We want to build a soft walking-assist suit: something people put on over their clothes that helps swing each leg forward and push it back. It's for older hikers and for staff who walk all day and are tired by the afternoon. They walk, climb stairs and sit down in it, so the hip has to move freely from 15° behind the body to a sitting position. From 15° back to 70° forward I want at least 4 N m of peak help at each hip, in both directions, and it has to keep up with a leg swinging at 250° a second.

One suit should fit people from 155 to 190 cm, waists up to 1 m over clothes, and knees 36 to 42 cm round over trousers. Keep it under 2.8 kg, no more than 100 mm off the back, and no wider than 450 mm at the hips so the arms can swing. It should run for 2.5 hours on a charge; reckon on 15 W average. It'll see sweat and light rain. With the power off, or flat, the wearer must still be able to walk home. There must be a stop within easy reach of a hand that cuts the help, and letting it go again must not restart anything.

We'll make about 40 a year. We have a sewing room, a small machine shop, sheet metal work, 3D printers and a bench for electronics. Outside we can get moulding, casting, board assembly, springs, rubber, foam and plating, plus the usual catalogue motors, webbing and fittings.

# The design

## What the hip asks for

The suit must pull a thigh both ways, at 4 N m or more, on a joint whose centre is inside the wearer. At a lever of 120 mm, 250°/s is 4.36 rad/s × 0.12 m = 0.52 m/s. One leg flexes while the other extends, so two pulls can peak together. The waist then carries two pulls plus the suit's weight.

## How to pull a leg without a frame

| Option | Result at the brief's limits |
|---|---|
| Motor beside each hip, with a bar down the thigh | The belt is about 342 mm wide at the hips. A 60 mm gearmotor standing out on each side makes 462 mm, over the 450 limit. The bar's pivot must also line up with each wearer's hip. |
| One winch per leg, with one wire looped front to rear | From 15° back to sitting, the front span shortens by 205 to 215 mm and the rear path lengthens by about 240 mm. A closed loop is 25 mm or more out. |
| Four winches, one wire each | Each wire follows its own path, and the wearer's hip is the only pivot. It costs two more motors. Chosen. |

The winches sit on a hip belt, and the wires end on two knee cuffs. A winch with its motor is 95 mm long (27 bracket, 8 mount, 60 gearmotor). Pointing out from the back, it would break the 100 mm limit once padding is added. Laid along the belt, it fits a pod 50 mm deep.

## Levers and pull

A rear wire lies on the buttock, about 120 mm from the hip. A front wire runs straight from pod to cuff, so its lever changes:

| Hip angle | Front lever | Moment at 66 N |
|---|---|---|
| 15° back | about 75 mm | 5.0 N m |
| standing | about 95 mm | 6.3 N m |
| 70° forward | about 110 mm | 7.3 N m |
| sitting, 100° | about 40 mm | idle tension only |

The stretched-back leg sets the front pull. There the wire bends about 41° at its guide. With a friction coefficient of 0.15 that costs 10%, and the rear wire's idle tension of 3 N takes back 3 N × 120 mm = 0.4 N m. A pull of 60 N would leave the hip about 3.7 N m, short of the target. It takes (4.0 + 0.4) / (0.075 × 0.9) = 65.2 N, so a front wire peaks at 66 N, and 66 × 0.075 × 0.9 − 0.4 leaves about 4.1 N m. A rear wire has the longer lever here, and peaks at 60 N.

## Winch and motor

- **Spool:** the core is 20 mm and the wire 1 mm, so the wire works at 10.5 mm radius. Peak torque is 66 N × 10.5 mm = 0.69 N m.
- **Travel:** 420 mm. A rear wire uses 115° × 120 mm = 241 mm on one wearer; the rest covers stature. That is 6.4 turns, and two dead turns make 8.4. The flanges are 10 mm apart, but the wire leaves the core 1.8 mm from one of them, so one layer holds about 8 turns and the last part turn may climb at full travel; to be tested.
- **Motor:** 22 mm brushless, 10 mN m/A, with a 16:1 planetary gearhead taken at 80%. At 5.4 A it gives 54 mN m × 16 × 0.8 = 0.69 N m. At the rated 2.5 A it gives 30 N on the wire, so a front wire's 66 N may fill a fifth of each stride (66 × √0.2 = 30), and a rear wire's 60 N a quarter.
- **Speed:** 0.7 m/s is 67 rad/s at the spool and 1,067 rad/s at the motor, or 10.7 V. Winding and bridge take 2.5 V at 5.4 A, so 13.2 V is needed from a 14.4 V pack.
- **Bearings:** a 686 ball bearing carries the shaft's far end, and the gearhead's own bearing the other. With the wire at the near flange the gearhead sees about 30 N, against 50 N allowed. The ball bearing floats axially, so the two do not fight.
- **No brake or worm gear:** either would lock the leg when the power fails. A 16:1 planetary can be driven backwards.

The bracket's bearing seat and the bore for the motor mount's spigot are cut in one pass, which keeps shaft and gearhead in line.

## Getting the wire out and onto the knee

A 1 mm polyethylene braid rated at 900 N has a factor of 13.6 before its knots, which weaken it. Ceramic trumpets with a 10 mm bell radius take the bend. A rear wire leaves downward. A front wire is aimed 25° forward, because the thigh swings that way; its bell covers 55° and a stair needs about 54°.

At each hook, a spring of 8.7 N/mm with 8 mm of travel softens the take-up. With about 3 N of preload it reaches its stop at about 73 N, above the peak pull. A stretching coil covers the wire.

The cuff's panels are about 316 mm long, shorter than any wearer's knee is round. A long hook flap bridges the gap, so the cuff always pulls tight. A silicone strip inside resists creep.

## Holding on to the waist

Stiff webbing carries the pods. Over each hip the belt is open and bridged by elastic; a strap with a ladder lock sets the gap. The front pull acts about 34 mm out from the belt, so it tips the pod with 66 N × 34 mm = 2.2 N m. An aluminium plate and a foam pad of 81 × 78 mm spread that. A Y strap over the shoulders takes part of the downward pull.

## Power, stop and leads

Four lithium-ion cells give 14.4 V × 3 Ah = 43 Wh. The pack slides into an open bay that drains; a cross wall and gaskets part it from the boards.

A latching button on the right shoulder strap has two contacts. Each holds one of two switches in series on the motor supply, so one failed switch still leaves a cut. The controller latches off until the wearer commands a start.

Each pod has its own driver board and one four-core lead. Front leads run in a sleeve along the elastic, with a loop under the fabric for the strap's travel. Ties hold each jacket, so no pull reaches seal or plug.

## Making forty

No mould earns its tooling at this volume.

| Pieces | Material | Process | What it asks of the shape |
|---|---|---|---|
| Belts, straps | webbing | hot-cut, sewn | laps long enough to stitch |
| Pouch, pod covers | coated nylon | cut, or stretched over a form | hems for hook and loop |
| Rear cover | ABS sheet | cut, bent hot | bends one way only |
| Pod bases, hoods, tray, lid | ABS | printed | a flat face to print on, metal inserts |
| Chassis, hip plates | aluminium 5052 | laser-cut; chassis wings rolled | one 2 mm sheet |
| Brackets, motor mounts | aluminium 6061 | milled | the bracket's bores reached from one side |
| Spools, spring barrels, belt bushes | aluminium 6061 | turned | round; spools and barrels cross-drilled |
| Spool shafts | stainless 303 | turned, flat milled | |
| Spool guards | acetal | milled | constant section |
| Cuff panels | stretch laminate | cut | two panels joined by a seam |
| Grip bands | silicone | cut | |

Motors, gearheads, bearings, battery, buckles, hooks, zips, ceramic guides and coils are bought.

## Assembly and a new wire

Build each winch, screw it to its base with the driver board, then screw the tray to the chassis and bolt the pods through the sewn belt. Lay in the finished leads, plug them from above, tie them and close the lid. Hoods come down with the wires led out. Fabric covers go on over the hoods by hook and loop, and peel off for washing. The rear ones are sewn to the pack's flap, so the lamps' lead must first be cut free of its tie and unplugged under the lid.

The battery is reached by two zips that let the pack's back swing down. A window in each guard reaches knot and set screw, so at the winch a wire is changed with only cover and hood off.

## Check against the brief

| Target | Verdict |
|---|---|
| 4 N m both ways, 15° back to 70° | Not shown yet. With the front pods where they are, forward help at 15° back comes to about 4.1 N m after assumed friction and the rear wire's idle tension. That leaves next to nothing to spare, so the friction and the gearhead's assumed 80% must be measured, and the front pull set from them. Rear 60 N × 120 mm = 7.2 N m before friction on the buttock, to be tested |
| 250°/s | Met: 0.7 m/s gives 334°/s at 120 mm. At 12 V the wire still makes about 0.62 m/s |
| Under 2.8 kg | Met, 2.5 kg |
| 100 mm off the back | Met, 91 mm including the pad |
| 450 mm wide | Met at a middling waist, about 395 mm over the front covers; a 1 m waist adds roughly 40 mm, to be tried on |
| 2.5 h at 15 W | Met by calculation: 43 Wh / 15 W = 2.9 h |
| Waist to 1 m | Marginal: about 1.0 m inside the pads; to be tried on |
| 155 to 190 cm | To be tested; 420 mm of wire is allowed |
| Knees 36 to 42 cm | Met; at 42 cm about 79 mm of hook still holds |
| Sitting | Missed with a thick thigh, which meets the front pod's foam at about 90°, short of 100°; the pods may also ride on the lap, to be tested |
| Walking with power off | Missed until the cords can be stowed: nothing locks, but gear drag is felt and paid-out wire stays slack, and a loop of it could catch and cause a fall. Each pod's cover needs a pocket that holds its cord, unhooked from the knee. Its room for up to 660 mm of slack wire, and a mouth that stays shut, have to be worked out on sewn covers; older wearers must try stowing all four and walking with the power off, and the steps between a power cut and stowing must be tried in a safety harness |
| Stop, no restart | Within reach: the button is on the chest, 160 mm up the right strap from its hanger. No restart: wired for it; firmware to be tested |
| Sweat, light rain | To be tested |
| 40 a year | Met: no piece needs a mould |

The wire is a wearing part and its life over the bells is untested. The front pods could clear the lap better if mounted higher, but they would then leave the belt that carries them. So the hip plates must reach up from the belt to hold them without tipping at full pull, at a height found with thick-thighed wearers, seated. This shortens the front lever at 15° back, so the front pull must be set from the new lever and the friction measured at the guide, and motor, driver current limit, bearing and spring must suit it.

The model below has neither the cords' pockets nor the higher front pods, and each holds up its release.

design.py (build123d, millimetres) builds the pieces and their assembly, and ends with product, the parts list, where each made piece names the folder of its shop programs. Its other words: bodies: what moves as one, the first standing still; joins: how the copies of a body hold; joints: a tree, each at 0 in the pose drawn; stops: copies that meet at the end of a range; couples: gears, screws, belts and cables; springs: their two ends; cables: drawn only; order: each copy with the way it comes from, and how far; show: about six seconds of the product at work; stands: false if it is held, hung or bolted down; mounted: what a wall, door or bench holds; part_of: the larger machine; yearly: how many are made in a year; spec: the ratings, loads, sizes and flows of such a product; drives: what moves each axis. Part 1 of 4:

FILE: design.py
"""Walking assist suit: four wire winches on a hip belt pull two knee cuffs."""

import functools
import math
from collections import namedtuple

from build123d import *


# ---------------------------------------------------------------- Sizes
# The wearer, who faces +y. The belt tips forward on the pelvis.
PELVIS_AT, PELVIS_TILT = (0, -16, 476), 5
HIP_X, HIP_Z, THIGH = 85, 370, 324  # the hips lie 85 above the fold of the buttock, so the belt sits at the waist
HIP_RANGE = (-15, 100)  # from a leg stretched back to sitting
LEG_POSE = {"left": (5, -6, -1, -22), "right": (41, 5, -19, -22)}  # forward swing, sideways swing, the cuff's tip on the bent knee, its twist

# Belt: its outer face from the middle of the back to the front, as (straight, turn, radius). It is open over each hip, where a red strap sets the gap.
BELT_BACK, BELT_W, BELT_T = 120, 38, 2
WAIST = [(62, 25, 30), (59, 46, 45), (48, 23, 70), (16, 56, 45), (81, 30, 30)]
BUCKLE_BAR, BUCKLE_BAR_D, BUCKLE_LIP = 27, 4, 37.5
BELT_TAIL, TAIL_FOLD, TAIL_BACK = 30, BELT_T, 30  # each folded end lets out 60 mm, for a waist of 1 m
BUSH_D, BUSH_BORE, BUSH_FLANGE_D, BUSH_FLANGE_T = 5, 3.2, 9, 1
EYE_CLOSE, LAP_GAP = 25, 0.1  # how a loop of webbing comes back onto itself
BELT_END, BAND_LAP = 9, 30  # the belts' cut ends, and the degrees of each bend that the elastic band laps
HIP_PAD, HIP_PLATE, HIP_PLATE_AT = (81, 78, 8), (76, 62), 46
SLEEVE_D, SLEEVE_BORE, SLEEVE_Y = 8, 6.8, 22.9
LEAD_D, LEAD_CORE_D, THIN_LEAD_D, LEAD_Y = 4, 1.4, 2.5, 20.6  # a thin lead has up to four cores of 0.08 mm2
LEAD_HOLE, LEAD_HOLE_AT = 15, (47, 43)  # in the cloth above a rear pod; a plug passes
LEAD_GRIP = 0.5  # seals and grommets are so much smaller than their leads
TIE_W, TIE_T, TIE_HEAD, TIE_BITE, TIE_PLAY = 2.5, 1, (4.5, 3.5, 4), 0.3, 0.5  # a cable tie squeezes each jacket onto a printed bridge
BRIDGE_T, BRIDGE_W, SADDLE_L = 2.5, {LEAD_D: 4, THIN_LEAD_D: 3}, 7

# Red hip straps, with their ladder locks and pull rings
STRAP_W, STRAP_T, STRAP_BAR, STRAP_TUCK = 25, 1, 2.4, 22
LOCK_AT, LOCK_PITCH, PULL_RING_AT = 14, 15, 60  # each side takes in 30 mm and lets out 5
LOOP_TURN, PULL_LAP = 35, 15  # both legs of the lock's loop run so many degrees round the belt, and are box-stitched through it for 38 mm
LOOP_SLOT, LOOP_SLOT_AT = (10, STRAP_W + 2), 70  # in the back panel, over the loop's end

# Pack: a fabric pouch under a stiff shield. The profile runs from the top, over the back, to the underside.
CLOTH_T, PACK_W, COVER_T, COVER_W, COVER_FOOT_W = 1.5, 184, 3, 178, 132
PACK_CROWN = (-193, 38)  # y and z inside the pouch, where its upright part begins
PACK_ABOVE = [(0, 27, 125), (3, 48, 71), (3, 25, 8)]
PACK_BELOW = [(38, 62, 39), (3, 28, 36)]
PACK_TOP, PACK_BOTTOM, CORD_NOTCH = 136, -42, 8
LAMP_X, LAMP_TURN, LAMP_D, LAMP_SLIT = 12, 17, 5, (7, 32)
ZIP_IN, ZIP_W, ZIP_PITCH, ZIP_TOP_R, ZIP_OUT = 5, 8, 3, 14, 13
SLIDER, SLIDER_AT = (10, 7, 3.2), 10  # the lower slider lies so far down the pack's upright part
TO_FOOT = PACK_BELOW[:1] + [(PACK_BELOW[1][0], 0, 0)]  # the cover and both zips end on one line, which is the flap's hinge
PIPING_D, PIPING_SINK = 2.4, 0.2
HEM_FOOT, HEM_FOOT_T, HEM_LEG, HEM_LEG_T = 10, 1.5, 8, 0.6  # hook and loop: a leg sewn to the cover, and a foot that mates on the back panel
COVER_TAPE_L, COVER_TAPE_Y, FLAP_TAPE_L, FOOT_TAPE_X = 36, -4, 110, 38
PAD_T, LINING_T, PAD_TOP, PAD_MIDDLE, PAD_BOTTOM, PAD_WING = 10, 1, 112, -58, -74, 46

# Fabric over the pods, in rows of (x, bottom, shoulder, top, depth, pleat), and a tuck where a lobe passes the zip
LOBE_T, LOBE_HEM = 1, -37
LOBE_ROWS = [(-10, 41, 34, 110, 61, 1, 8), (3, 41, 34, 110, 62, 1.8, 8), (16, 42, 32, 110, 63, 2.6, 3), (29, 42, 30, 99, 63, 2.8), (42, 42, 29, 76, 63, 2.6), (55, 42, 29, 58, 63, 2),
             (68, 42, 29, 46, 62, 1.4), (81, 42, 29, 40, 61, 0.8), (93, 41, 29, 38, 58, 0), (102, 39, 28, 37, 53, 0), (107, 33, 25, 32, 46, 0), (109, 25, 20, 24, 37, 0)]
FRONT_ROWS = [(0, 41, 30, 46, 58, 0.8), (14, 41, 30, 46, 58, 0.8), (28, 41, 30, 45, 58, 0.5), (41, 41, 30, 43, 57, 0), (50, 39, 29, 39, 54, 0), (55, 33, 25, 33, 48, 0), (57, 25, 20, 24, 39, 0)]
LOBE_SEAM, FRONT_SEAM = LOBE_ROWS[6], FRONT_ROWS[4]
CORD_GAP_D, CORD_GAP_AT, CORD_GAP_LEAN, CORD_GAP_L = 30, (48, -32, 47), (45, 35), 28  # punched in a front cover's hem, where the cord swings up

# Y strap
WEB_W, WEB_T = 20, 1.2
STEM_SEWN, STEM_LEAN, STEM_FREE, STEM_LAP = 30, 6, 178, 16
JUNCTION_AT, JUNCTION_W, JUNCTION_H, JUNCTION_RIM = 148, 28, 46, 2.7
SHOULDER = [((58, -110, 915), 60), ((82, -40, 951), 60), ((90, 40, 920), 70), ((83, 104, 779), 200)]  # corners and their radii
HANGER_X, HANGER_RISE, HANGER_BAR, ADJUSTER_AT = 55, 12, 2.4, 110
STOP_AT, STOP_CASE, STOP_CAP_D, STOP_STEM_D, STOP_RELIEF_L = 160, (36, 30, 18), 24, 10, 14  # the stop button, on the chest

# Knee cuffs: a cone with a window before and behind the knee
CUFF_R, CUFF_T, CUFF_TAPER, CUFF_TOP, CUFF_BOTTOM, CUFF_DIP = 67, 3, 6, 50, -41, 18
WINDOW_W, WINDOW_H, WINDOW_Z = 116, 36, -12
# The panels are 316 long at the knee, less than any wearer's. A hook flap bridges the rest and pulls them tight: knees of 330 to 470
PANEL_ENDS, CLOSURE_ENDS, GRIP_IN = (20, 290), (-80, 80), 2  # degrees round the leg from its outer side
TAPE_LEG, TAPE_LAP, RING_WIRE, RING_RISE = 38, 1.5 * WEB_W, 3, 15

# Winch pod: x runs along the winch, z away from the body. Front and rear differ in hood and guard
POD_L, POD_W, POD_H, POD_R, POD_WALL, POD_FLOOR = 104, 70, 50, 8, 1.5, 3
HOOD_LEVELS = [(POD_FLOOR, 0, 0, 0), (20, 0, 0, 0), (39, 0, 6, 0), (POD_H, 11, 14, 7)]  # z, and how far the lower side, the upper side and the ends lean in
REAR_POD_AT, FRONT_POD_AT = -7, 80
FRONT_AIM, CHIN, CHIN_L = 25, 24, 31.5  # a front wire leaves so many degrees forward, by a slanted recess in the hood's corner, so far from the spool's axis
LAP_PAD, LAP_PAD_R = (88, 41, 5), 3  # foam under a front pod, for a wearer who sits
HOOD_SCREWS = [(x, y) for x in (6.5, POD_L - 6.5) for y in (-28.5, 28.5)]
INSERT_TOP, HOOD_SEAT, RECESS_R, PILOT_HOLE, PILOT_HOLE_L = 7, 10, 3.1, 2.3, 7
GROMMET_D, GROMMET_WAIST, GROMMET_LIP = 6.4, 5, 1.2
NOTCH_Z, SLOT_X = POD_FLOOR + GROMMET_D / 2, POD_L - POD_WALL - GROMMET_D / 2  # a lead comes in through the hood's end (rear) or the floor (front)
DRAIN_D, DRAIN_X, DRAIN_Z = 3, (40, 86), 9
POST_TIE_Z = 11.5  # where a front lead is tied to its post
BELT_SCREW_Y, BELT_SCREW_X = 12, (28.75, 56)
FRONT_RISE = BELT_SCREW_Y  # a front pod stands above the thigh's swing: its lower screws lie on the belt's middle, its upper ones just over its edge
DECK, AXIS_Z, CHASSIS_T, WING_END, WING_W = 8, 30, 2, 76, 48
BOARD_T, BOARD_R, BOARD_HOLE, DRIVER_AT, DRIVER_SIZE = 1.6, 2, 3.2, (63, 0, 9), (44, 62)
DRIVER_HOLES = [(x, y) for x in (-18, 18) for y in (-27, 27)]
DRIVER_PLUGS = {"J1": ("Bus plug", 0, 21.5), "J2": ("Motor plug", -6.5, -23), "J3": ("Sensor plug", 13.5, -17)}

# Winch: z runs along its axis from the bracket's far end, y away from the body
WINCH_AT = 5
BEARING_BORE, BEARING_D, BEARING_W, LIP, LIP_D = 6, 13, 5, 1.5, 11  # a 686 ball bearing; the gearhead's own carries the shaft's other end
SPOOL_L, CORE_D, FLANGE_D, FLANGE_T, HUB_D, HUB_L, WIRE_D = 14, 20, 28, 1.5, 8, 0.5, 1
WIRE_R = (CORE_D + WIRE_D) / 2  # the wire leaves on the body's side of the spool, and runs straight to its trumpet
KNOT_D, KNOT_DEPTH, ANCHOR_D, ANCHOR_Z, CROSS_HOLE = 3.2, 4, 1.5, 10.2, 2
WALL_T = LIP + BEARING_W
BRACKET_L, SPOOL_Z, SLOT_W = 2 * WALL_T + SPOOL_L, WALL_T + SPOOL_L / 2, SPOOL_L + 0.4
BRACKET_W, BRACKET_FOOT, BRACKET_FLOOR, BRACKET_EAVE, BRACKET_TOP, BRACKET_R = 37, AXIS_Z - DECK, 4, 4, 10, 3
FOOT_SCREWS = [(0, WALL_T / 2), (-BELT_SCREW_Y, BELT_SCREW_X[0] - WINCH_AT), (BELT_SCREW_Y, BELT_SCREW_X[0] - WINCH_AT)]
FOOT_THREAD, FOOT_DRILL = 9, 11.5
MOUNT_T, MOUNT_H, MOUNT_R, MOUNT_SCREW_X, SET_SCREW_Z = 8, 26, 5, 14.5, 3.7
PILOT_D, PILOT_DEPTH, MOUNT_BORE, SPIGOT_D, SPIGOT_L = 12, 7.2, 10, BEARING_D - 0.04, 1.3
GEAR_SCREW_R, GEAR_SCREW_SINK = 9.5, 3
GEAR_SCREWS = [(GEAR_SCREW_R * math.cos(math.radians(a)), GEAR_SCREW_R * math.sin(math.radians(a))) for a in (30, 150, 270)]
MOTOR_D, GEARHEAD_L, MOTOR_L, ENCODER_L, OUTPUT_D, OUTPUT_L, RATIO = 22, 24, 32, 4, 4, 12, 16
NOSE_D, NOSE_L, PINION_Z, PINION_L, ROTOR_SHAFT_D = 18, 3, 15, 5, 3
SHAFT_D, SHAFT_L, COLLAR_L, HEAD_D, HEAD_L, FLAT, FLAT_L, SOCKET_L, SHAFT_CHAMFER = 5.99, 18.8, 7.7, 11, 12.7, 0.5, 6, 11, 0.3
GUARD_T, GUARD_R, GUARD_GAP, SNOUT, SNOUT_TOP, THROAT, THROAT_R, GUARD_WINDOW = 13.8, 17.5, 0.4, 33, -4, (-22.3, -9), 3.25, 10
GUARD_Z = WALL_T + GUARD_T / 2
GUARD_SCREWS, GUARD_HOLE, GUARD_PILOT = [(-14.5, -15), (14.5, -15)], 2.4, 1.7
EYELET_D, EYELET_BORE, EYELET_HOLE, EYELET_L, EYELET_SEAT, WIPER_T, WIRE_WAY, FRONT_WAY = 6, 5.92, 2.5, 5, 6, 1, 5, 6
WIRE_TRAVEL, WIRE_SPEED, PEAK_PULL = 420, 700, 66  # mm, mm/s, N on a front wire; a rear one peaks at 60

# Cord: a coil guard round the wire, and a barrel with the series spring at the hook
COIL_LONG, COIL_WIRE, COIL_TURNS, FERRULE_D, FERRULE_L = 780, 2.5, 32, 10, 4
CORD_MOST = {"rear": 660, "front": 520}  # a tall wearer who sits, or strides; the coil's bore is then still 1.6
NOZZLE_D, NOZZLE_L, NOZZLE_PAD, WIRE_EXIT, BOOT_D, BOSS_L, BOND = 9, 5.5, 1.5, 4, 13, 6, 0.1  # where the wire leaves its pod
# A ceramic trumpet turns the wire round a bell of 20 wire diameters: a rear wire by up to 20 degrees, a front one by 17 to 41 in walking and 54 on a stair
MOUTH_R, RIM_R, INLET_R = 10 * WIRE_D, 0.9, 1
# Heights of boot and flange over the hood; shank; flange; degrees of the bell; the lip's radius; the coil's strand (radius, height) in half a turn from its boot; where its even turns begin
Outlet = namedtuple("Outlet", "boot seat shank_d shank_l flange_d flange_l bell lip_r pigtail coil_start")
OUTLETS = {"rear": Outlet(NOZZLE_PAD, NOZZLE_L, EYELET_D, EYELET_L, 10.5, 3.5, 35, 1.5, [(6, 3.4), (7.2, 4.8), (7.4, 8), (6, 11.8)], 12),
           "front": Outlet(0, 3, NOZZLE_D, 7, 16.5, 3, 55, 3, [(6, 1.5), (9.2, 1.5), (10.2, 4), (9.6, 7.2), (7, 10)], 13)}
CORD_WAY = {"left rear": [(-102, -126, 335)], "right rear": [(95, -138, 395), (91, -104, 326), (76, -26, 252)], "left front": [], "right front": []}  # over the buttocks
BARREL_AT, BARREL_D, BARREL_L, BARREL_BORE, BARREL_DEPTH, BARREL_CHAMFER = 9.5, 12, 41.5, 10, 39, 0.5
BARREL_COLLAR_D, BARREL_COLLAR_L, PIN_Z, PIN_SINK = 14, 8, 4, 6.8  # an M3 screw through the collar holds the hook, and comes out for a new wire
NECK_D, NECK_L, BARB, BARB_L, BARB_PLAY = 4, 2, 0.5, 0.8, 0.05  # the ferrule snaps over the barrel
WIRE_HOLE, KNOT_POCKET = 2, (3, 14)
PLUNGER_AT, PLUNGER_D, PLUNGER_T, PLUNGER_CHAMFER, STEM_D, SPRING_TRAVEL = 7.5, 9.8, 2.5, 0.3, 5, 8
SPRING_D, SPRING_WIRE, SPRING_COILS, SPRING_L = 9.5, 1.5, 10, BARREL_DEPTH - PLUNGER_AT - PLUNGER_T  # 8.7 N/mm, and 73 N at its stop

# Electronics box on the chassis: x to the right, y up, z away from the body. A cross wall parts its sealed room from the battery's open bay
TRAY_W, TRAY_LOW, TRAY_HIGH, TRAY_H, TRAY_WALL, TRAY_R, GASKET_GAP, GASKET_T, CROSS_Y = 112, -37, 108, 32, 2, 6, 1, 1.5, 34
TRAY_SCREWS = [(-38, -28), (38, -28), (-46, 80), (46, 80)]
PILLAR = 11
LID_SCREWS = [(side * (TRAY_W - PILLAR) / 2, y) for y in (TRAY_LOW + PILLAR / 2, CROSS_Y, TRAY_HIGH - PILLAR / 2) for side in (-1, 1)]
BATTERY, BATTERY_AT, BATTERY_PLAY, RAIL_X = (77, 80, 23), (0, 38.5, 9.5), 0.3, 28
GUIDE_T, GUIDE_H, LATCH_ROOT, LATCH_CATCH = 2.5, 20, 86, 0.8
CONTACT_X, CONTACT_Z, CONTACT_BODY, CONTACT_FLANGE, BLADE, BLADE_X = 14, 21, (16, 8, 6), (22, 14, 1.5), (0.8, 5, 7), 4
GUTTER, LID_DRAIN_X = 5, 20  # the bay drains at its foot, to both sides and through the lid
MAIN_AT, MAIN_SIZE = (0, 5.5, 8), (84, 51)
MAIN_HOLES = [(-38, -21.5), (38, -21.5), (-26, 21.5), (26, 21.5)]
HARNESS_X, REAR_PLUG_Y, FRONT_PLUG_Y = 36, 15, 2.5
MAIN_PLUGS = {"J1": ("Power plug", -17, 19), "J2": ("Switch plug", -17, -7), "J3": ("Stop plug", 33.5, -9), "J4": ("Lamp plug", -35, -9),
              "J5": ("Harness plug", -HARNESS_X, REAR_PLUG_Y), "J6": ("Harness plug", HARNESS_X, REAR_PLUG_Y), "J7": ("Harness plug", -HARNESS_X, FRONT_PLUG_Y), "J8": ("Harness plug", HARNESS_X, FRONT_PLUG_Y)}
SEAL_Y, SEAL_W, SEAL_LOW, SEAL_LAP, SEAL_SLIT = 15, 24, 5, 2, 0.2  # a rubber plate in a slot of each side wall
SEAL_OVER, SEAL_GROOVE, SEAL_POST = 1.2, 1.7, 1.5  # the plate is wider and thicker than its slot, which presses its slits shut
SADDLE_TOP = 25
SEAL_HOLES = {"rear": (LEAD_Y, 9, LEAD_D), "front": (14.5, SADDLE_TOP + LEAD_D / 2, LEAD_D), "thin": (8.5, SADDLE_TOP + THIN_LEAD_D / 2, THIN_LEAD_D)}  # y, z, diameter
SWITCH_X, PANEL_Z = -12, 21


# ---------------------------------------------------------------- Folding and draping
# A folded piece is drawn flat in XY and folded along x. ahead and behind list (straight, turn, inner radius) from x = 0 each way; a positive turn folds up.
Folds = namedtuple("Folds", "t ahead behind")
MID_MIN = (Align.CENTER, Align.CENTER, Align.MIN)
MID_MAX = (Align.CENTER, Align.CENTER, Align.MAX)
FROM_X = (Align.MIN, Align.CENTER)
ABOUT = Rot(0, 0, 180)


def allowance(turn, radius, t):
    return math.radians(abs(turn)) * (radius + t / 2)


def length(steps, t):
    return sum(run + allowance(turn, radius, t) for run, turn, radius in steps)


def walked(steps, t=0):
    """Where the underside of a strip has got to after these steps."""
    frame = Location()
    for run, turn, radius in steps:
        centre = t + radius if turn > 0 else -radius
        frame = frame * Pos(run, 0, centre) * Rot(0, -turn, 0) * Pos(0, 0, -centre)
    return frame


def down(steps, out=0):
    """The same way as folds toward the body, for a layer that lies further out."""
    return [(run, -turn, radius + out) for run, turn, radius in steps]


def straight(run):
    return [(run, 0, 0)]


def eye(run, bar, t, lap=0, side=1):
    """After a run, webbing goes round a bar, comes back onto itself, and is bar-tacked along the lap."""
    close = math.radians(EYE_CLOSE)
    slope = (bar - LAP_GAP - (bar + t) * (1 - math.cos(close))) / math.sin(close)
    return [(run, side * (180 + EYE_CLOSE), bar / 2), (slope, -side * EYE_CLOSE, bar / 2)] + (straight(lap) if lap else [])


def two_eyes(run, apart, bar, t, lap):
    """Round one bar, back along itself, and round a second bar."""
    first = eye(run, bar, t)
    return first + eye(apart - run + walked(first, t).position.X, bar, t, lap, -1)


def folded(flat, folds):
    """The flat pattern with its thickness, folded. Its edges run along x wherever it bends."""
    t, solids = folds.t, []
    for side, steps in ((Location(), folds.ahead), (ABOUT, folds.behind)):
        pattern = side * flat.face()
        for k, (run, turn, radius) in enumerate(steps):
            x, frame = length(steps[:k], t), side * walked(steps[:k], t)
            if run:
                leaves = (pattern & Pos(x + run / 2, 0) * Face.make_rect(run, 1000)).faces()
                solids += [frame * Pos(-x, 0) * Solid.extrude(leaf, (0, 0, t)) for leaf in leaves]
            if turn:
                middle, hinge = x + run + allowance(turn, radius, t) / 2, Axis((run, 0, t + radius if turn > 0 else -radius), (0, -turn, 0))
                for span in (pattern & Edge.make_line((middle, -500), (middle, 500))).edges():
                    cut = Face.make_rect(span.length, t, Plane((run, span.center().Y, t / 2), x_dir=(0, 1, 0), z_dir=(1, 0, 0)))
                    solids.append(frame * Solid.revolve(cut, abs(turn), hinge))
    return solids[0].fuse(*solids[1:], tol=1e-4).clean()


def strip(folds, width):
    """The flat of a plain length of webbing."""
    ahead, behind = length(folds.ahead, folds.t), length(folds.behind, folds.t)
    return Pos((ahead - behind) / 2, 0) * Face.make_rect(ahead + behind, width)


def drape_row(x, bottom, shoulder, top, depth, pleat, tuck=0):
    """Points across a fabric cover, from its lower hem, over the pod, and up the pleated slope to its upper hem."""
    over_pod = [(-bottom, 0), (-bottom, 0.3), (-bottom, 0.58), (-0.92 * bottom, 0.8), (-0.66 * bottom, 0.95), (-0.33 * bottom, 1), (0, 1), (0.35 * shoulder, 1), (0.7 * shoulder, 0.96)]
    creases, tucks = (0, 0, 0, 0, 0.3, -0.5, 0.5, -0.5, 0.3), (0, 0, 0.3, 0.7, 0.7, 0.2, 0, 0, 0)
    points = [Vector(x, y + t * tuck, z * depth + c * pleat - t * tuck) for (y, z), c, t in zip(over_pod, creases, tucks)]
    knee, hem = Vector(x, shoulder, 0.85 * depth), Vector(x, top, 0)
    out = Vector(0, knee.Z, top - shoulder).normalized()
    belly = (top - shoulder) / 8 + 2
    for k in range(9):
        f = k / 8
        points.append(knee + (hem - knee) * f + out * (4 * f * (1 - f) * belly + pleat * (0, -1, 1, -1, 1, -1, 0.8, -0.2, 0)[k]))
    return points


def drape_grid(rows, inset, closed):
    """The points of each row, inset from the fabric's outer face."""
    grid, inner = [drape_row(*row) for row in rows], []
    for i, row in enumerate(grid):
        points = []
        for j, p in enumerate(row):
            along = grid[min(i + 1, len(grid) - 1)][j] - grid[max(i - 1, 0)][j]
            across = row[min(j + 1, len(row) - 1)] - row[max(j - 1, 0)]
            q = p - along.cross(across).normalized() * inset
            if i in (0, len(grid) - 1):
                q = Vector(p.X + (inset if i == 0 else -inset) * closed[i > 0], q.Y, q.Z)
            points.append(q - across * (q.Z / across.Z) if j in (0, len(row) - 1) else q)
        inner.append(points)
    return inner


def row_line(points):
    return Edge.make_spline(points, parameters=list(range(len(points))))


def draped(rows, inset=0.0, closed=(False, True)):
    """The body under a fabric cover, standing on z = 0; with an inset, the room inside the fabric."""
    return Solid.make_loft([Wire([row_line(points), Edge.make_line(points[-1], points[0])]) for points in drape_grid(rows, inset, closed)])


def ribbon_folds(frame, corners):
    """The slanted folds that lead straight webbing from a frame past corners: (straight, turn, radius, skew) each, and the frame at each fold and at the end."""
    steps, frames = [], []
    for (corner, radius), (target, _) in zip(corners, corners[1:]):
        plane = Plane(frame)
        reach = plane.to_local_coords(Vector(corner)).X
        way = (plane.to_local_coords(Vector(target)) - Vector(reach, 0, 0)).normalized()
        skew = math.atan(way.Y / (1 - way.X))
        turn = math.atan2(way.Z, way.X * math.cos(skew) - way.Y * math.sin(skew))
        steps.append((reach - radius * math.tan(abs(turn) / 2) / math.cos(skew), math.degrees(turn), radius, math.degrees(skew)))
        frames.append(frame)
        frame = frame * ribbon_bend(*steps[-1]) * Rot(0, 0, steps[-1][3])
    return steps, [*frames, frame]


def ribbon_bend(run, turn, radius, skew, share=1.0):
    """The cross-section of webbing, along its fold line, some way through a slanted fold."""
    centre, slip = math.copysign(radius, turn), math.radians(abs(turn)) * radius * math.tan(math.radians(skew))
    return Pos(run, 0, 0) * Rot(0, 0, -skew) * Pos(0, slip * share, centre) * Rot(0, -turn * share, 0) * Pos(0, 0, -centre)


def ribbon(steps, width, t):
    """Webbing about its middle surface, from the origin along x, through slanted folds."""
    def cut(frame, skew):
        return frame * Wire.make_rect(width / math.cos(math.radians(skew)), t, Plane.YZ)

    frame, last, solids = Location(), cut(Location(), 0), []
    for step in steps:
        turn, skew = step[1], step[3]
        cuts = [cut(frame * ribbon_bend(*step, k / 8), skew) for k in range(9 if turn else 1)]
        solids += [Solid.make_loft([last, cuts[0]], ruled=True)] + ([Solid.make_loft(cuts)] if turn else [])
        frame, last = frame * ribbon_bend(*step) * Rot(0, 0, skew), cuts[-1]
    return solids[0].fuse(*solids[1:], tol=1e-3)


def cuff_radius(z, out=0):
    return CUFF_R + z * math.tan(math.radians(CUFF_TAPER)) + out / math.cos(math.radians(CUFF_TAPER))


def cuff_surface(out, low, high, first, last):
    """A patch of the cuff's cone, out from its inner face, between two heights and two angles."""
    side = Edge.make_line((cuff_radius(low, out), 0, low), (cuff_radius(high, out), 0, high))
    return Face.revolve(side.rotate(Axis.Z, first), last - first, Axis.Z)


def outward(face, t):
    middle = face.position_at(0.5, 0.5)
    return Solid.thicken(face, t, normal_override=Vector(middle.X, middle.Y, 0).normalized())


# ---------------------------------------------------------------- Places
PELVIS = Pos(PELVIS_AT) * Rot(-PELVIS_TILT, 0, 0)
SIDES = {"right": PELVIS, "left": PELVIS * Rot(0, 180, 0)}
POD_OUT = CLOTH_T + CHASSIS_T


def station(k, along=0, out=0):
    """On the belt's k-th straight, in the pelvis' frame: x toward the buckle, y up, z away from the body."""
    return Pos(0, -BELT_BACK, 0) * Rot(90, 0, 0) * walked(down(WAIST[:k])) * Pos(along, 0, out)


REAR_POD, FRONT_POD = station(1, REAR_POD_AT, POD_OUT), station(4, FRONT_POD_AT, POD_OUT) * ABOUT
# Each pod's place, and the sign of its own y that points up
PODS = {"left rear": (SIDES["left"] * REAR_POD, -1), "right rear": (PELVIS * REAR_POD, 1),
        "left front": (SIDES["left"] * FRONT_POD * Pos(0, FRONT_RISE, 0), 1), "right front": (PELVIS * FRONT_POD * Pos(0, -FRONT_RISE, 0), -1)}
BACK = PELVIS * station(0)
CROWN = Plane((0, *PACK_CROWN), x_dir=(0, 0, 1), z_dir=(0, -1, 0)).location
BUCKLE_Y = station(5).position.Y - BELT_T / 2
WIRE_OUT = (WINCH_AT + GUARD_Z, AXIS_Z - WIRE_R)  # x and z of the nozzle in a pod's lower wall
HIPS = {"left": Vector(-HIP_X, 0, HIP_Z), "right": Vector(HIP_X, 0, HIP_Z)}
KNEES = {leg: Pos(HIPS[leg]) * Rot(swing, 0, 0) * Rot(0, sideways, 0) * Pos(0, 0, -THIGH) * Rot(tip, 0, 0) * Rot(0, 0, twist) for leg, (swing, sideways, tip, twist) in LEG_POSE.items()}


def outlet(end, up=1):
    """Where the wire comes out of a hood, in its pod's frame, with z along the wire."""
    aim, reach = (FRONT_AIM, CHIN) if end == "front" else (0, POD_W / 2)
    return Pos(WIRE_OUT[0], 0, AXIS_Z) * Rot(-up * aim, 0, 0) * Pos(0, -up * reach, -WIRE_R) * Rot(up * 90, 0, 0)


def spot(frame, *point):
    return (frame * Pos(*point)).position


def way(frame, *direction):
    return spot(frame, *direction) - frame.position


# ---------------------------------------------------------------- Belt
BELT_HALF = down(WAIST[:2], -BELT_T) + straight(BELT_END)
BELT = Folds(BELT_T, BELT_HALF, BELT_HALF)
FRONT_BELT = Folds(BELT_T, down(WAIST[4:], -BELT_T) + eye(station(5).position.X - BUCKLE_BAR, BUCKLE_BAR_D, BELT_T) + [(BELT_TAIL, -180, TAIL_FOLD)] + straight(TAIL_BACK),
                   down([(0, *WAIST[3][1:])], -BELT_T) + straight(BELT_END))
POD_SCREWS = [(x, y) for x in BELT_SCREW_X for y in (-BELT_SCREW_Y, BELT_SCREW_Y)]
FRONT_SCREWS = [(FRONT_POD_AT - x, y) for x, y in POD_SCREWS]


def rear_screws(folds):
    """The right rear pod's screws, in the flat of a layer that starts at the middle of the back."""
    return [(length(folds.ahead[:1], folds.t) + REAR_POD_AT + x, y) for x, y in POD_SCREWS]


def flat_belt():
    with BuildSketch() as flat:
        add(strip(BELT, BELT_W))
        with Locations([(side * x, y) for x, y in rear_screws(BELT) for side in (-1, 1)]):
            Circle(BUSH_D / 2, mode=Mode.SUBTRACT)
    return flat.sketch


def make_belt():
    with BuildPart() as belt:
        add(folded(flat_belt(), BELT))
    return belt.part


def flat_front_belt():
    with BuildSketch() as flat:
        add(strip(FRONT_BELT, BELT_W))
        with Locations([(FRONT_POD_AT - x, 0) for x in BELT_SCREW_X]):
            Circle(BUSH_D / 2, mode=Mode.SUBTRACT)
    return flat.sketch


def make_front_belt():
    with BuildPart() as belt:
        add(folded(flat_front_belt(), FRONT_BELT))
    return belt.part


BAND_IN = -2 * BELT_T
SIDE_BAND = Folds(BELT_T, down([WAIST[2], (WAIST[3][0], BAND_LAP, WAIST[3][2])], BAND_IN), down([(0, BAND_LAP, WAIST[1][2])], BAND_IN))


def make_side_band():  # elastic, so it follows the red strap: the gap of 74 closes to 44
    with BuildPart() as band:
        add(folded(strip(SIDE_BAND, BELT_W), SIDE_BAND))
    return band.part


PAD_IN = -BELT_T
BUSH_L = CLOTH_T - PAD_IN


def make_belt_bush():  # takes a pod's screw through belt and cloth, and bears on the aluminium behind them
    with BuildPart() as bush:
        Cylinder(BUSH_D / 2, BUSH_L, align=MID_MIN)
        Cylinder(BUSH_FLANGE_D / 2, BUSH_FLANGE_T, align=MID_MAX)
        Cylinder(BUSH_BORE / 2, 3 * BUSH_L, mode=Mode.SUBTRACT)
    return bush.part


def flat_hip_plate():  # spreads the screws' clamp over a front pod's floor, and the winch's moment over the hip pad
    middle = sum(BELT_SCREW_X) / 2
    with BuildSketch() as flat:
        with Locations((HIP_PLATE_AT, 0)):
            RectangleRounded(*HIP_PLATE, 8)
        with Locations((middle, 0)):
            RectangleRounded(15, 42, 4, mode=Mode.SUBTRACT)
        with Locations((middle + 28, 0)):
            RectangleRounded(14, 42, 4, mode=Mode.SUBTRACT)
        with Locations(POD_SCREWS):
            Circle(1.7, mode=Mode.SUBTRACT)
    return flat.sketch


def make_hip_plate():
    with BuildPart() as plate:
        extrude(flat_hip_plate(), CHASSIS_T, dir=(0, 0, 1))
    return plate.part


def flat_hip_pad():  # taller than the pod
    with BuildSketch() as flat:
        RectangleRounded(*HIP_PAD[:2], 12, align=FROM_X)
        with Locations(FRONT_SCREWS):
            Circle(BUSH_FLANGE_D / 2 + 1, mode=Mode.SUBTRACT)  # the screws' heads lie below the pad's face
    return flat.sketch


def make_hip_pad():
    with BuildPart() as pad:
        extrude(flat_hip_pad(), HIP_PAD[2], dir=(0, 0, 1))
    return pad.part


def flat_lap_pad():  # x along the pod, y out from the body; it leaves the outlet and the drains free
    with BuildSketch() as flat:
        with Locations((POD_L / 2, 0)):
            Rectangle(*LAP_PAD[:2], align=(Align.CENTER, Align.MIN))
        with Locations((CHIN_L, DRAIN_Z + DRAIN_D)):
            Rectangle(CHIN_L, POD_H, align=(Align.MAX, Align.MIN), mode=Mode.SUBTRACT)
        fillet(flat.vertices(), LAP_PAD_R)
        with Locations([(x, DRAIN_Z) for x in DRAIN_X]):
            Circle(DRAIN_D, mode=Mode.SUBTRACT)
    return flat.sketch


def make_lap_pad():
    with BuildPart() as pad:
        extrude(flat_lap_pad(), LAP_PAD[2], dir=(0, 0, 1))
    return pad.part


def back_folds(t, out, wing):
    """Across the back and out along both wings."""
    half = down(WAIST[:1], out) + straight(wing)
    return Folds(t, half, half)


LUMBAR_PAD, LINING = back_folds(PAD_T, PAD_IN - PAD_T, PAD_WING), back_folds(LINING_T, PAD_IN - PAD_T - LINING_T, PAD_WING)


def pad_outline(folds):
    """Rounded above, with a lobe hanging over each hip."""
    bend, wing, end = WAIST[0][0], length(folds.ahead[:1], folds.t), length(folds.ahead, folds.t)
    with BuildSketch() as flat:
        with BuildLine():
            Line((0, PAD_MIDDLE), (10, PAD_MIDDLE))
            waist = TangentArc((10, PAD_MIDDLE), ((10 + bend) / 2, (PAD_MIDDLE + PAD_BOTTOM) / 2), tangent=(1, 0))
            TangentArc(waist @ 1, (bend, PAD_BOTTOM), tangent=waist % 1)
            Line((bend, PAD_BOTTOM), (wing, PAD_BOTTOM))
            lobe = JernArc((wing, PAD_BOTTOM), (1, 0), PAD_WING - 1, 90)
            Polyline(lobe @ 1, (end - 1, BELT_W / 2), (wing + 8, PAD_TOP - 8))
            RadiusArc((wing + 8, PAD_TOP - 8), (wing, PAD_TOP), -9)
            Line((wing, PAD_TOP), (0, PAD_TOP))
            mirror(about=Plane.YZ)
        make_face()
    return flat.sketch


def flat_lumbar_pad():
    outline = pad_outline(LUMBAR_PAD)
    with BuildSketch() as flat:
        add(outline)
        with Locations([(side * x, y) for x, y in rear_screws(LUMBAR_PAD) for side in (-1, 1)]):
            Circle(BUSH_FLANGE_D / 2, mode=Mode.SUBTRACT)  # room for the screws' heads
    return flat.sketch


def make_lumbar_pad():
    with BuildPart() as pad:
        add(folded(flat_lumbar_pad(), LUMBAR_PAD))
    return pad.part


def flat_pad_lining():
    return pad_outline(LINING)


def make_pad_lining():
    with BuildPart() as lining:
        add(folded(flat_pad_lining(), LINING))
    return lining.part


def make_pad_fastener():  # a mated strip of hook and loop
    with BuildPart() as tape:
        Box(100, 25, -PAD_IN, align=MID_MIN)
    return tape.part


SLEEVE_IN = BAND_IN + BELT_T / 2


def sleeve_way():
    """Places along the elastic band's top edge, from the rear pod to the front pod, in the frame of the belt's third straight."""
    marks = ((2, 0.1, 0), (2, 1, 0), (2, 1, 1), (3, 0.6, 0))
    return [walked(down([*WAIST[2:k], (WAIST[k][0] * run, WAIST[k][1] * turn, WAIST[k][2])], SLEEVE_IN)) for k, run, turn in marks]


def make_cable_sleeve():  # it is split, and wraps round the finished leads
    a, b, c, d = sleeve_way()
    with BuildPart() as sleeve:
        with BuildLine() as line:
            Line(a.position, b.position)
            TangentArc(b.position, c.position, tangent=way(b, 1, 0, 0))
            Line(c.position, d.position)
        with BuildSketch(Plane.YZ.offset(a.position.X)):
            Circle(SLEEVE_D / 2)
            Circle(SLEEVE_BORE / 2, mode=Mode.SUBTRACT)
            with Locations((0, -SLEEVE_D / 2)):
                Rectangle(0.3, 2, mode=Mode.SUBTRACT)
        sweep(path=line.wire())
    return sleeve.part


# The hip strap comes from the front belt, goes round the lock's middle bar, and ends round the pull ring. The lock hangs on the rear belt.
LOCK_BAR = LOCK_AT + LOCK_PITCH
HIP_STRAP = Folds(STRAP_T, down([(WAIST[2][0] - LOCK_BAR, *WAIST[2][1:]), (WAIST[3][0], WAIST[3][1] - STRAP_TUCK, WAIST[3][2])]) + straight(2),
                  two_eyes(0, PULL_RING_AT - LOCK_BAR, STRAP_BAR, STRAP_T, PULL_LAP))
LOCK_EYE = eye(LOCK_AT, STRAP_BAR, STRAP_T)
LOCK_LOOP = Folds(STRAP_T, LOCK_EYE + [(walked(LOCK_EYE, STRAP_T).position.X, LOOP_TURN, WAIST[1][2] + STRAP_T + LAP_GAP)] + straight(1), down([(0, LOOP_TURN, WAIST[1][2])]) + straight(1))


def flat_hip_strap():
    return strip(HIP_STRAP, STRAP_W)


def make_hip_strap():
    with BuildPart() as strap:
        add(folded(flat_hip_strap(), HIP_STRAP))
    return strap.part


def flat_lock_loop():
    return strip(LOCK_LOOP, STRAP_W)


def make_lock_loop():
    with BuildPart() as loop:
        add(folded(flat_lock_loop(), LOCK_LOOP))
    return loop.part


def make_ladder_lock():  # for 25 mm webbing
    inside, rail, deck = STRAP_W + 1, 2.5, 2 * STRAP_T + STRAP_BAR
    with BuildPart() as lock:
        with BuildSketch(Plane.XY.offset(0.3)):
            with Locations([(15, side * (inside + rail) / 2) for side in (-1, 1)]):
                Rectangle(34, rail)
        extrude(amount=deck + 1.7)
        with Locations((0, 0, STRAP_T + STRAP_BAR / 2), (LOCK_PITCH, 0, STRAP_T + STRAP_BAR / 2)):
            Cylinder(STRAP_BAR / 2, inside + rail, rotation=(90, 0, 0))
        with BuildSketch(Plane.XY.offset(deck)):
            with Locations((5, 0), (LOCK_PITCH + 12.5, 0)):
                Rectangle(9, inside + 2 * rail)
            with Locations((32, 0)):
                Ellipse(7, inside / 2 + rail)
        extrude(amount=2)
    return lock.part


def d_ring(inside, wire, rise):
    """The straight bar lies along x, the bow stands up along z."""
    half = (inside + wire) / 2
    with BuildPart() as ring:
        with BuildLine(Plane.XZ) as line:
            FilletPolyline((-half, rise - half), (-half, 0), (half, 0), (half, rise - half), radius=wire * 0.6)
            ThreePointArc((half, rise - half), (0, rise), (-half, rise - half))
        with BuildSketch(Plane.YZ):
            Circle(wire / 2)
        sweep(path=line.wire())
    return ring.part


def make_pull_ring():
    return d_ring(STRAP_W + 2, STRAP_BAR, 26)


def buckle_end(reach):
    """The frame at +x: the belt goes round its bar, and the lip pinches the free end."""
    end_x = BUCKLE_LIP + 1.5
    with BuildPart() as end:
        with BuildSketch():
            with Locations(((reach + end_x) / 2, 0)):
                RectangleRounded(end_x - reach, BELT_W + 8, 2)
            with Locations((BUCKLE_BAR + 5, 0)):
                Rectangle(20, BELT_W + 1.5, mode=Mode.SUBTRACT)
        extrude(amount=4, both=True)
        with Locations((BUCKLE_BAR, 0, 0)):
            Cylinder(BUCKLE_BAR_D / 2, BELT_W + 4, rotation=(90, 0, 0))
        with Locations((BUCKLE_LIP, 0, -2.2)):
            Box(3, BELT_W + 4, 3.6)
    return end.part


def make_buckle_socket():  # side release, for 38 mm webbing
    with BuildPart() as socket:
        Box(34, BELT_W + 6, 9)
        fillet(socket.edges().filter_by(Axis.X), 2)
        with Locations((-2, 0, 0)):
            Box(32, BELT_W, 5.4, mode=Mode.SUBTRACT)
        with Locations((3, BELT_W / 2 + 4, 0), (3, -BELT_W / 2 - 4, 0)):
            Box(16, 14, 10, mode=Mode.SUBTRACT)
        add(buckle_end(16))
    return socket.part


def make_buckle_plug():
    edge = BELT_W / 2 - 0.2
    with BuildPart() as plug:
        add(buckle_end(17))
        with BuildSketch():
            Polygon((18, edge), (4.8, edge), (4.8, edge + 2.5), (-2, edge + 2.5), (-10, edge - 2), (-10, edge - 4), (18, edge - 3), align=None)
            mirror(about=Plane.XZ)
            with Locations((4, 0)):
                Rectangle(28, 6)
        extrude(amount=2.5, both=True)
    return plug.part


# ---------------------------------------------------------------- Pack
WALL_ENDS = (20, 46)
WALL = Folds(CLOTH_T, down(PACK_ABOVE) + straight(WALL_ENDS[0]), down(PACK_BELOW) + straight(WALL_ENDS[1]))
COVER = Folds(COVER_T, down(PACK_ABOVE[:2], CLOTH_T) + straight(PACK_ABOVE[2][0]), down(TO_FOOT, CLOTH_T))
POUCH_BACK = back_folds(CLOTH_T, 0, LOBE_ROWS[-1][0] + REAR_POD_AT + 1)


def back_y(x):
    """The outer face of the pouch's back panel, in the pelvis' frame."""
    wing = station(1, 0, CLOTH_T).position
    return max(-BELT_BACK - CLOTH_T, wing.Y + (x - wing.X) * math.tan(math.radians(WAIST[0][1])))


def wall_end(side, steps):
    """The frame of the wall's last straight, at the top or the bottom."""
    return CROWN * side * walked(steps[:-1], CLOTH_T)


def wall_reach(frame, y):
    return (y - frame.position.Y) / way(frame, 1, 0, 0).Y


WALL_TOP, WALL_FOOT = wall_end(Location(), WALL.ahead), wall_end(ABOUT, WALL.behind)


def flat_pouch_wall():
    half, corner = PACK_W / 2, WAIST[0][0] + 7
    ends = []
    for frame, sign, steps in ((WALL_TOP, 1, WALL.ahead), (WALL_FOOT, -1, WALL.behind)):
        ends += [(sign * (length(steps[:-1], CLOTH_T) + wall_reach(frame, back_y(abs(x)))), sign * x) for x in (-half, -corner, corner, half)]
    cord = spot(REAR_POD, WIRE_OUT[0], 0, WIRE_OUT[1])
    with BuildSketch() as flat:
        Polygon(*ends, align=None)
        with Locations((ends[5][0] + 21, -SWITCH_X)):
            RectangleRounded(18, 32, 5, mode=Mode.SUBTRACT)  # reaches the switch
        with Locations([(-length(WALL.behind[:-1], CLOTH_T) - wall_reach(WALL_FOOT, cord.Y), side * cord.X) for side in (-1, 1)]):
            Circle(CORD_NOTCH, mode=Mode.SUBTRACT)  # the rear cords leave
    return flat.sketch


def lamp_frame(side, out=0):
    return walked(down([(0, LAMP_TURN, PACK_ABOVE[0][2] + out)])) * Pos(0, side * LAMP_X, 0)


def lamp_turn(t, out=0):
    """How far up the flat the lamps lie."""
    return allowance(LAMP_TURN, PACK_ABOVE[0][2] + out, t)


def make_pouch_wall():
    with BuildPart() as wall:
        add(folded(flat_pouch_wall(), WALL))
        with Locations(lamp_frame(0)):
            Box(*LAMP_SLIT, 10, mode=Mode.SUBTRACT)
    return wall.part


def flat_rear_cover():
    top, foot, drop = length(COVER.ahead, COVER_T), -length(COVER.behind, COVER_T), -PACK_BELOW[0][0]
    with BuildSketch() as flat:
        with BuildLine():
            FilletPolyline((top, 0), (top, COVER_W / 2), (0, COVER_W / 2), radius=2.5)
            shoulder = TangentArc((0, COVER_W / 2), (drop / 2, (COVER_W + COVER_FOOT_W) / 4), tangent=(-1, 0))
            TangentArc(shoulder @ 1, (drop, COVER_FOOT_W / 2), tangent=shoulder % 1)
            FilletPolyline((drop, COVER_FOOT_W / 2), (foot, COVER_FOOT_W / 2), (foot, 0), radius=2.5)
            mirror(about=Plane.XZ)
        make_face()
    return flat.sketch


def make_rear_cover():
    with BuildPart() as cover:
        add(folded(flat_rear_cover(), COVER))
        with Locations(lamp_frame(1, CLOTH_T), lamp_frame(-1, CLOTH_T)):
            Cylinder(LAMP_D / 2, 10, mode=Mode.SUBTRACT)
    return cover.part


def make_status_lamp():
    with BuildPart() as lamp:
        Cylinder(LAMP_D / 2 + 0.75, 1, align=MID_MIN)
        fillet(lamp.edges().sort_by(Axis.Z)[-1], 0.6)
        Cylinder(LAMP_D / 2 - 0.05, 8, align=MID_MAX)
    return lamp.part


def flat_pouch_back():
    wing = length(POUCH_BACK.ahead[:1], CLOTH_T) + REAR_POD_AT
    side = wing + (PACK_W / 2 - REAR_POD.position.X) / math.cos(math.radians(WAIST[0][1])) + 1
    hem = [(wing + x + 1, top + 1) for x, _, _, top, *_ in LOBE_ROWS if wing + x > side]
    tab = FOOT_TAPE_X + COVER_TAPE_L / 2 + 1
    with BuildSketch() as flat:
        Polygon((0, PACK_BOTTOM - HEM_FOOT), (tab, PACK_BOTTOM - HEM_FOOT), (tab, PACK_BOTTOM), (hem[-3][0], PACK_BOTTOM), (hem[-1][0], -hem[-1][1]), *hem[::-1], (side, LOBE_ROWS[0][3] + 1), (side, PACK_TOP), (0, PACK_TOP), align=None)
        with Locations(rear_screws(POUCH_BACK)):
            Circle(BUSH_D / 2, mode=Mode.SUBTRACT)
        with Locations((wing + LEAD_HOLE_AT[0], LEAD_HOLE_AT[1])):
            Circle(LEAD_HOLE / 2, mode=Mode.SUBTRACT)
        with Locations((wing - REAR_POD_AT + LOOP_SLOT_AT, 0)):
            RectangleRounded(*LOOP_SLOT, 1, mode=Mode.SUBTRACT)
        mirror(about=Plane.YZ)
        with Locations(TRAY_SCREWS):
            Circle(4.5, mode=Mode.SUBTRACT)
    return flat.sketch


def make_pouch_back():
    with BuildPart() as back:
        add(folded(flat_pouch_back(), POUCH_BACK))
    return back.part


LOBE_AT = Pos(0, 0, -CHASSIS_T)


def fabric_shell(rows, closed):
    """Fabric stretched over a pod, open toward the body, and hemmed off below, where the cord leaves."""
    with BuildPart() as shell:
        add(draped(rows, 0, closed))
        add(draped(rows, LOBE_T, closed), mode=Mode.SUBTRACT)
        with Locations((0, LOBE_HEM, 0)):
            Box(400, 40, 200, align=(Align.CENTER, Align.MAX, Align.CENTER), mode=Mode.SUBTRACT)
    return shell.part


@functools.cache
def make_right_lobe():
    return fabric_shell(LOBE_ROWS, (False, True))


def make_left_lobe():
    with BuildPart() as lobe:
        mirror(make_right_lobe(), Plane.XZ)
    return lobe.part


FRONT_COVER_ROWS = [(-x, *rest) for x, *rest in FRONT_ROWS[:0:-1]] + FRONT_ROWS


CORD_GAP = Pos(CORD_GAP_AT) * Rot(*CORD_GAP_LEAN, 0)


@functools.cache
def make_front_pod_cover():  # the right one
    shell = fabric_shell(FRONT_COVER_ROWS, (True, True))
    with BuildPart() as cover:
        add(shell)
        with Locations(CORD_GAP):
            Cylinder(CORD_GAP_D / 2, CORD_GAP_L, mode=Mode.SUBTRACT)
    return cover.part


def make_left_front_pod_cover():
    with BuildPart() as cover:
        mirror(make_front_pod_cover(), Plane.YZ)
    return cover.part


def flat_front_pod_back():
    hem = [(POD_L / 2 + x + math.copysign(1, x), top + 1) for x, _, _, top, _, _ in FRONT_COVER_ROWS]
    with BuildSketch() as flat:
        Polygon((hem[0][0], -hem[0][1]), (hem[2][0], LOBE_HEM), (hem[-3][0], LOBE_HEM), (hem[-1][0], -hem[-1][1]), *hem[::-1], align=None)
        with Locations(POD_SCREWS):
            Circle(BUSH_D / 2, mode=Mode.SUBTRACT)
        with Locations((SLOT_X - 1, LEAD_Y)):
            RectangleRounded(14, 11, 3, mode=Mode.SUBTRACT)  # a plug passes
    return flat.sketch


def make_front_pod_back():
    with BuildPart() as back:
        extrude(flat_front_pod_back(), CLOTH_T, dir=(0, 0, 1))
    return back.part


def hem_section(corner, foot, leg):
    """Hook and loop, sewn along the inside of a hem and turned in onto its mate."""
    marks = [(0, 0), (HEM_FOOT, 0), (HEM_FOOT, HEM_FOOT_T), (HEM_LEG_T, HEM_FOOT_T), (HEM_LEG_T, HEM_LEG), (0, HEM_LEG)]
    return Face(Wire.make_polygon([Vector(corner) + Vector(foot) * a + Vector(leg) * b for a, b in marks]))


def straight_tape(long, leg):
    with BuildPart() as tape:
        extrude(hem_section((0, 0, 0), (0, -1, 0), leg), long / 2, dir=(1, 0, 0), both=True)
    return tape.part


def make_cover_tape():  # at the ends of lobes and front covers, and under the pack
    return straight_tape(COVER_TAPE_L, (0, 0, 1))


def make_flap_tape():  # shuts the pack's top
    lean = math.radians(sum(turn for _, turn, _ in PACK_ABOVE) - 90)
    return straight_tape(FLAP_TAPE_L, (0, math.sin(lean), math.cos(lean)))


def hem_tape(rows, closed, first, last):
    """Along the upper hem of a fabric cover, between two of its rows."""
    with BuildPart() as tape:
        loft([hem_section(row[-1], (0, -1, 0), (row[-2] - row[-1]).normalized()) for row in drape_grid(rows, LOBE_T, closed)[first:last + 1]])
    return tape.part

@functools.cache
def make_right_lobe_tape():
    return hem_tape(LOBE_ROWS, (False, True), 3, 8)


def make_left_lobe_tape():
    with BuildPart() as tape:
        mirror(make_right_lobe_tape(), Plane.XZ)
    return tape.part


def make_front_cover_tape():
    return hem_tape(FRONT_COVER_ROWS, (True, True), 3, 9)


def piping(line):
    with BuildPart() as cord:
        with BuildSketch(Plane(line @ 0, z_dir=line % 0)):
            Circle(PIPING_D / 2)
        sweep(path=line)
    return cord.part


def seam_piping(row, hem=LOBE_HEM):
    """A corded seam across a fabric cover, from hem to hem."""
    cloth = row_line(drape_row(0, *row[1:]))
    points = [cloth @ (k / 60) + Vector(1, 0, 0).cross(cloth % (k / 60)) * (PIPING_D / 2 - PIPING_SINK) for k in range(60)]
    return piping(Edge.make_spline([p for p in points if p.Y > hem and p.Z > PIPING_D / 2]))


def make_lobe_piping():
    return seam_piping(LOBE_SEAM)


def make_front_piping():
    return seam_piping(FRONT_SEAM)


def make_outlet_piping():  # it ends above the cord's gap
    return seam_piping(FRONT_SEAM, CORD_GAP_AT[1] + CORD_GAP_D / 2)


def profile(above, below, inset):
    """The pack's side profile in the pelvis' y and z, inset from the inside of its wall, from the top down."""
    edges = []
    for side, steps in ((Location(), above), (ABOUT, below)):
        for k, (run, turn, radius) in enumerate(steps):
            marks = [(0, 0, radius), (run, 0, radius), (run, turn / 2, radius), (run, turn, radius)]
            a, b, c, d = (Vector(p.Y, p.Z) for p in (spot(CROWN * side * walked(down([*steps[:k], mark])), 0, 0, -inset) for mark in marks))
            edges += ([Edge.make_line(a, b)] if run else []) + ([Edge.make_three_point_arc(b, c, d)] if turn else [])
    line = Wire(edges)
    return line if (line @ 0).Y > (line @ 1).Y else Wire([edge.reversed() for edge in line.order_edges()[::-1]])


def make_pouch_piping():
    return piping(profile(PACK_ABOVE + straight(ZIP_OUT), PACK_BELOW, PIPING_SINK - CLOTH_T - PIPING_D / 2))


def zip_line(inset, beyond=0):
    """Each zip parts at the pack's top and opens down to the cover's foot, so that wall and cover swing down as one flap, clear of the battery."""
    return profile([*PACK_ABOVE[:2], (*PACK_ABOVE[2][:2], ZIP_TOP_R)] + straight(ZIP_OUT + beyond), TO_FOOT, inset)


def between(a, b):
    """The face between two open lines that run the same way."""
    return Face(Wire([*a.edges(), Edge.make_line(a @ 1, b @ 1), *b.edges(), Edge.make_line(b @ 0, a @ 0)]))


@functools.cache
def flat_pouch_side():
    x = PACK_W / 2 - CLOTH_T / 2
    rim = profile(PACK_ABOVE + straight(30), PACK_BELOW + straight(60), 0)
    with BuildSketch() as flat:
        add(Face(Wire([*rim.edges(), Edge.make_line(rim @ 1, rim @ 0)])))
        with Locations((back_y(PACK_W / 2 - CLOTH_T), 0)):
            Rectangle(100, 400, align=FROM_X, mode=Mode.SUBTRACT)
        lobe = Plane.YZ.offset(x).to_local_coords(REAR_POD * LOBE_AT * draped(LOBE_ROWS)) & Face.make_rect(600, 600)
        add(lobe.faces(), mode=Mode.SUBTRACT)
        with Locations((back_y(x), LOBE_HEM)):
            Rectangle(100, 12, mode=Mode.SUBTRACT)
            Rectangle(12, LOBE_ROWS[0][3] - LOBE_HEM - 2, align=(Align.CENTER, Align.MIN), mode=Mode.SUBTRACT)
        add(between(zip_line(ZIP_IN - 0.75, ZIP_OUT), zip_line(ZIP_IN + 0.75, ZIP_OUT)), mode=Mode.SUBTRACT)
    return flat.faces().sort_by(SortBy.AREA)[-1]


def make_pouch_side():
    with BuildPart() as side:
        extrude(flat_pouch_side(), CLOTH_T, dir=(0, 0, 1))
    return side.part


@functools.cache
def make_right_zip():
    line = zip_line(ZIP_IN)
    count, lower = int((line.length - 2) / ZIP_PITCH), line.length - length(TO_FOOT, -2 * ZIP_IN) + SLIDER_AT
    along = lambda s: Plane(line.position_at(s / line.length), x_dir=line.tangent_at(s / line.length), z_dir=(0, 0, 1)).location
    with BuildPart() as fastener:
        extrude(between(zip_line(ZIP_IN - ZIP_W / 2), zip_line(ZIP_IN + ZIP_W / 2)), 0.6, dir=(0, 0, 1))
        with Locations([along(2 + k * ZIP_PITCH) * Pos(0, 0.5 * (-1) ** k, 0.3) for k in range(count)]):
            Box(ZIP_PITCH - 0.8, 3.5, 1.7, align=MID_MIN)
        for back, lift in ((0, 0), (SLIDER[0] + 0.5, 1.2)):  # two sliders, head to head; the upper one's pull lies over the lower one
            with Locations(along(lower - back)):
                Box(*SLIDER[:2], SLIDER[2] + lift, align=MID_MIN)
            with BuildSketch(along(lower - back) * Pos(7, 0, 3 + lift)):
                SlotOverall(20, 5.5)
                with Locations((5.5, 0)):
                    SlotOverall(5, 2.5, mode=Mode.SUBTRACT)
            extrude(amount=1.2)
    return fastener.part


def make_left_zip():
    with BuildPart() as fastener:
        mirror(make_right_zip(), Plane.XY)
    return fastener.part


# ---------------------------------------------------------------- Y strap
STEM = Folds(WEB_T, [(STEM_SEWN + 1, STEM_LEAN, 30)] + straight(STEM_FREE), [])
STEM_AT = BACK * Pos(0, PACK_TOP - STEM_SEWN, -WEB_T) * Rot(0, 0, 90)
STEM_LINE = STEM_AT * walked(STEM.ahead[:1], WEB_T)


def flat_stem():
    return strip(STEM, WEB_W)


def make_stem():
    with BuildPart() as stem:
        add(folded(flat_stem(), STEM))
    return stem.part


def drop(inset):
    with BuildSketch() as outline:
        with BuildLine():
            CenterArc((0, 0), JUNCTION_W / 2 - inset, 0, 360)
            CenterArc((JUNCTION_H - JUNCTION_W / 2 - 4, 0), 4 - inset, 0, 360)
        make_hull()
    return outline.sketch


def make_y_junction():
    """A drop-shaped shield with a raised rim, and a tunnel behind it for the stem and the ends of both straps."""
    tunnel = 2 * WEB_T + 0.4
    with BuildPart() as junction:
        extrude(drop(0), 2.5, dir=(0, 0, 1))
        chamfer(junction.edges().group_by(Axis.Z)[-1], 1.2)
        extrude(Pos(0, 0, 2.5) * drop(JUNCTION_RIM), 0.6, dir=(0, 0, -1), mode=Mode.SUBTRACT)
        Box(9, JUNCTION_W - 2, tunnel + 1.5, align=MID_MAX)
        Box(9, WEB_W + 1, tunnel, align=MID_MAX, mode=Mode.SUBTRACT)
    return junction.part


HANGER_AT = PELVIS * Plane((HANGER_X, BUCKLE_Y, BELT_W / 2 + 0.8), x_dir=(0, 0, 1), z_dir=(0, 1, 0)).location


def shoulder_way():
    """The right shoulder strap: its start on the stem, its folds, and the frame of its last straight."""
    root = STEM_LINE * Pos(STEM_FREE - STEM_LAP, 0, -WEB_T / 2)
    aim = Plane(root).to_local_coords(Vector(SHOULDER[0][0]))
    start = root * Rot(0, 0, math.degrees(math.atan2(aim.Y, aim.X))) * Pos(-STEM_LAP, 0, 0)
    bar = spot(HANGER_AT, HANGER_RISE, 0, -(HANGER_BAR + WEB_T) / 2)
    steps, frames = ribbon_folds(start, [*SHOULDER, (bar, 0)])
    last = Plane(frames[-1]).to_local_coords(bar).X
    ends = [(run, turn, radius + WEB_T / 2, 0) for run, turn, radius in two_eyes(last, ADJUSTER_AT, HANGER_BAR, WEB_T, TAPE_LAP)]
    return start, steps + ends, frames[-1] * Pos(last, 0, 0)


SHOULDER_AT, SHOULDER_STEPS, SHOULDER_END = shoulder_way()
ADJUSTER_RISE = 1.5 * WEB_T + LAP_GAP + HANGER_BAR / 2
ADJUSTER = SHOULDER_END * Pos(-ADJUSTER_AT, 0, ADJUSTER_RISE)
HANGER = Plane(spot(SHOULDER_END, 0, 0, (HANGER_BAR + WEB_T) / 2), x_dir=way(SHOULDER_END, -1, 0, 0).project_to_plane(Plane(HANGER_AT)), z_dir=way(HANGER_AT, 0, 0, 1)).location * Pos(-HANGER_RISE, 0, 0)


@functools.cache
def make_right_shoulder_strap():
    middle = Plane(SHOULDER_AT.inverse() * Plane.YZ.location)
    with BuildPart() as strap:
        add(ribbon(SHOULDER_STEPS, WEB_W, WEB_T))
        split(bisect_by=middle)  # mitred against its twin
    return strap.part


def make_left_shoulder_strap():
    with BuildPart() as strap:
        mirror(make_right_shoulder_strap(), Plane.XZ)
    return strap.part


def mirrored(frame):
    """The place, on the wearer's left, of a piece that is mirrored in its own y."""
    flip = lambda v: Vector(-v.X, v.Y, v.Z)
    return Plane(flip(frame.position), x_dir=flip(way(frame, 1, 0, 0)), z_dir=flip(way(frame, 0, 0, 1))).location


def make_strap_adjuster():  # for 20 mm webbing
    below = ADJUSTER_RISE + WEB_T / 2 + LAP_GAP
    with BuildPart() as adjuster:
        with BuildSketch(Plane.XY.offset(-below - 2)):
            RectangleRounded(18, WEB_W + 6, 2)
            Rectangle(11, WEB_W + 1, mode=Mode.SUBTRACT)
        extrude(amount=below + 3.5)
        with Locations((0, 0, -below)):
            Box(18, WEB_W + 1, below + 2, align=MID_MIN, mode=Mode.SUBTRACT)
        Cylinder(HANGER_BAR / 2, WEB_W + 3, rotation=(90, 0, 0))
    return adjuster.part
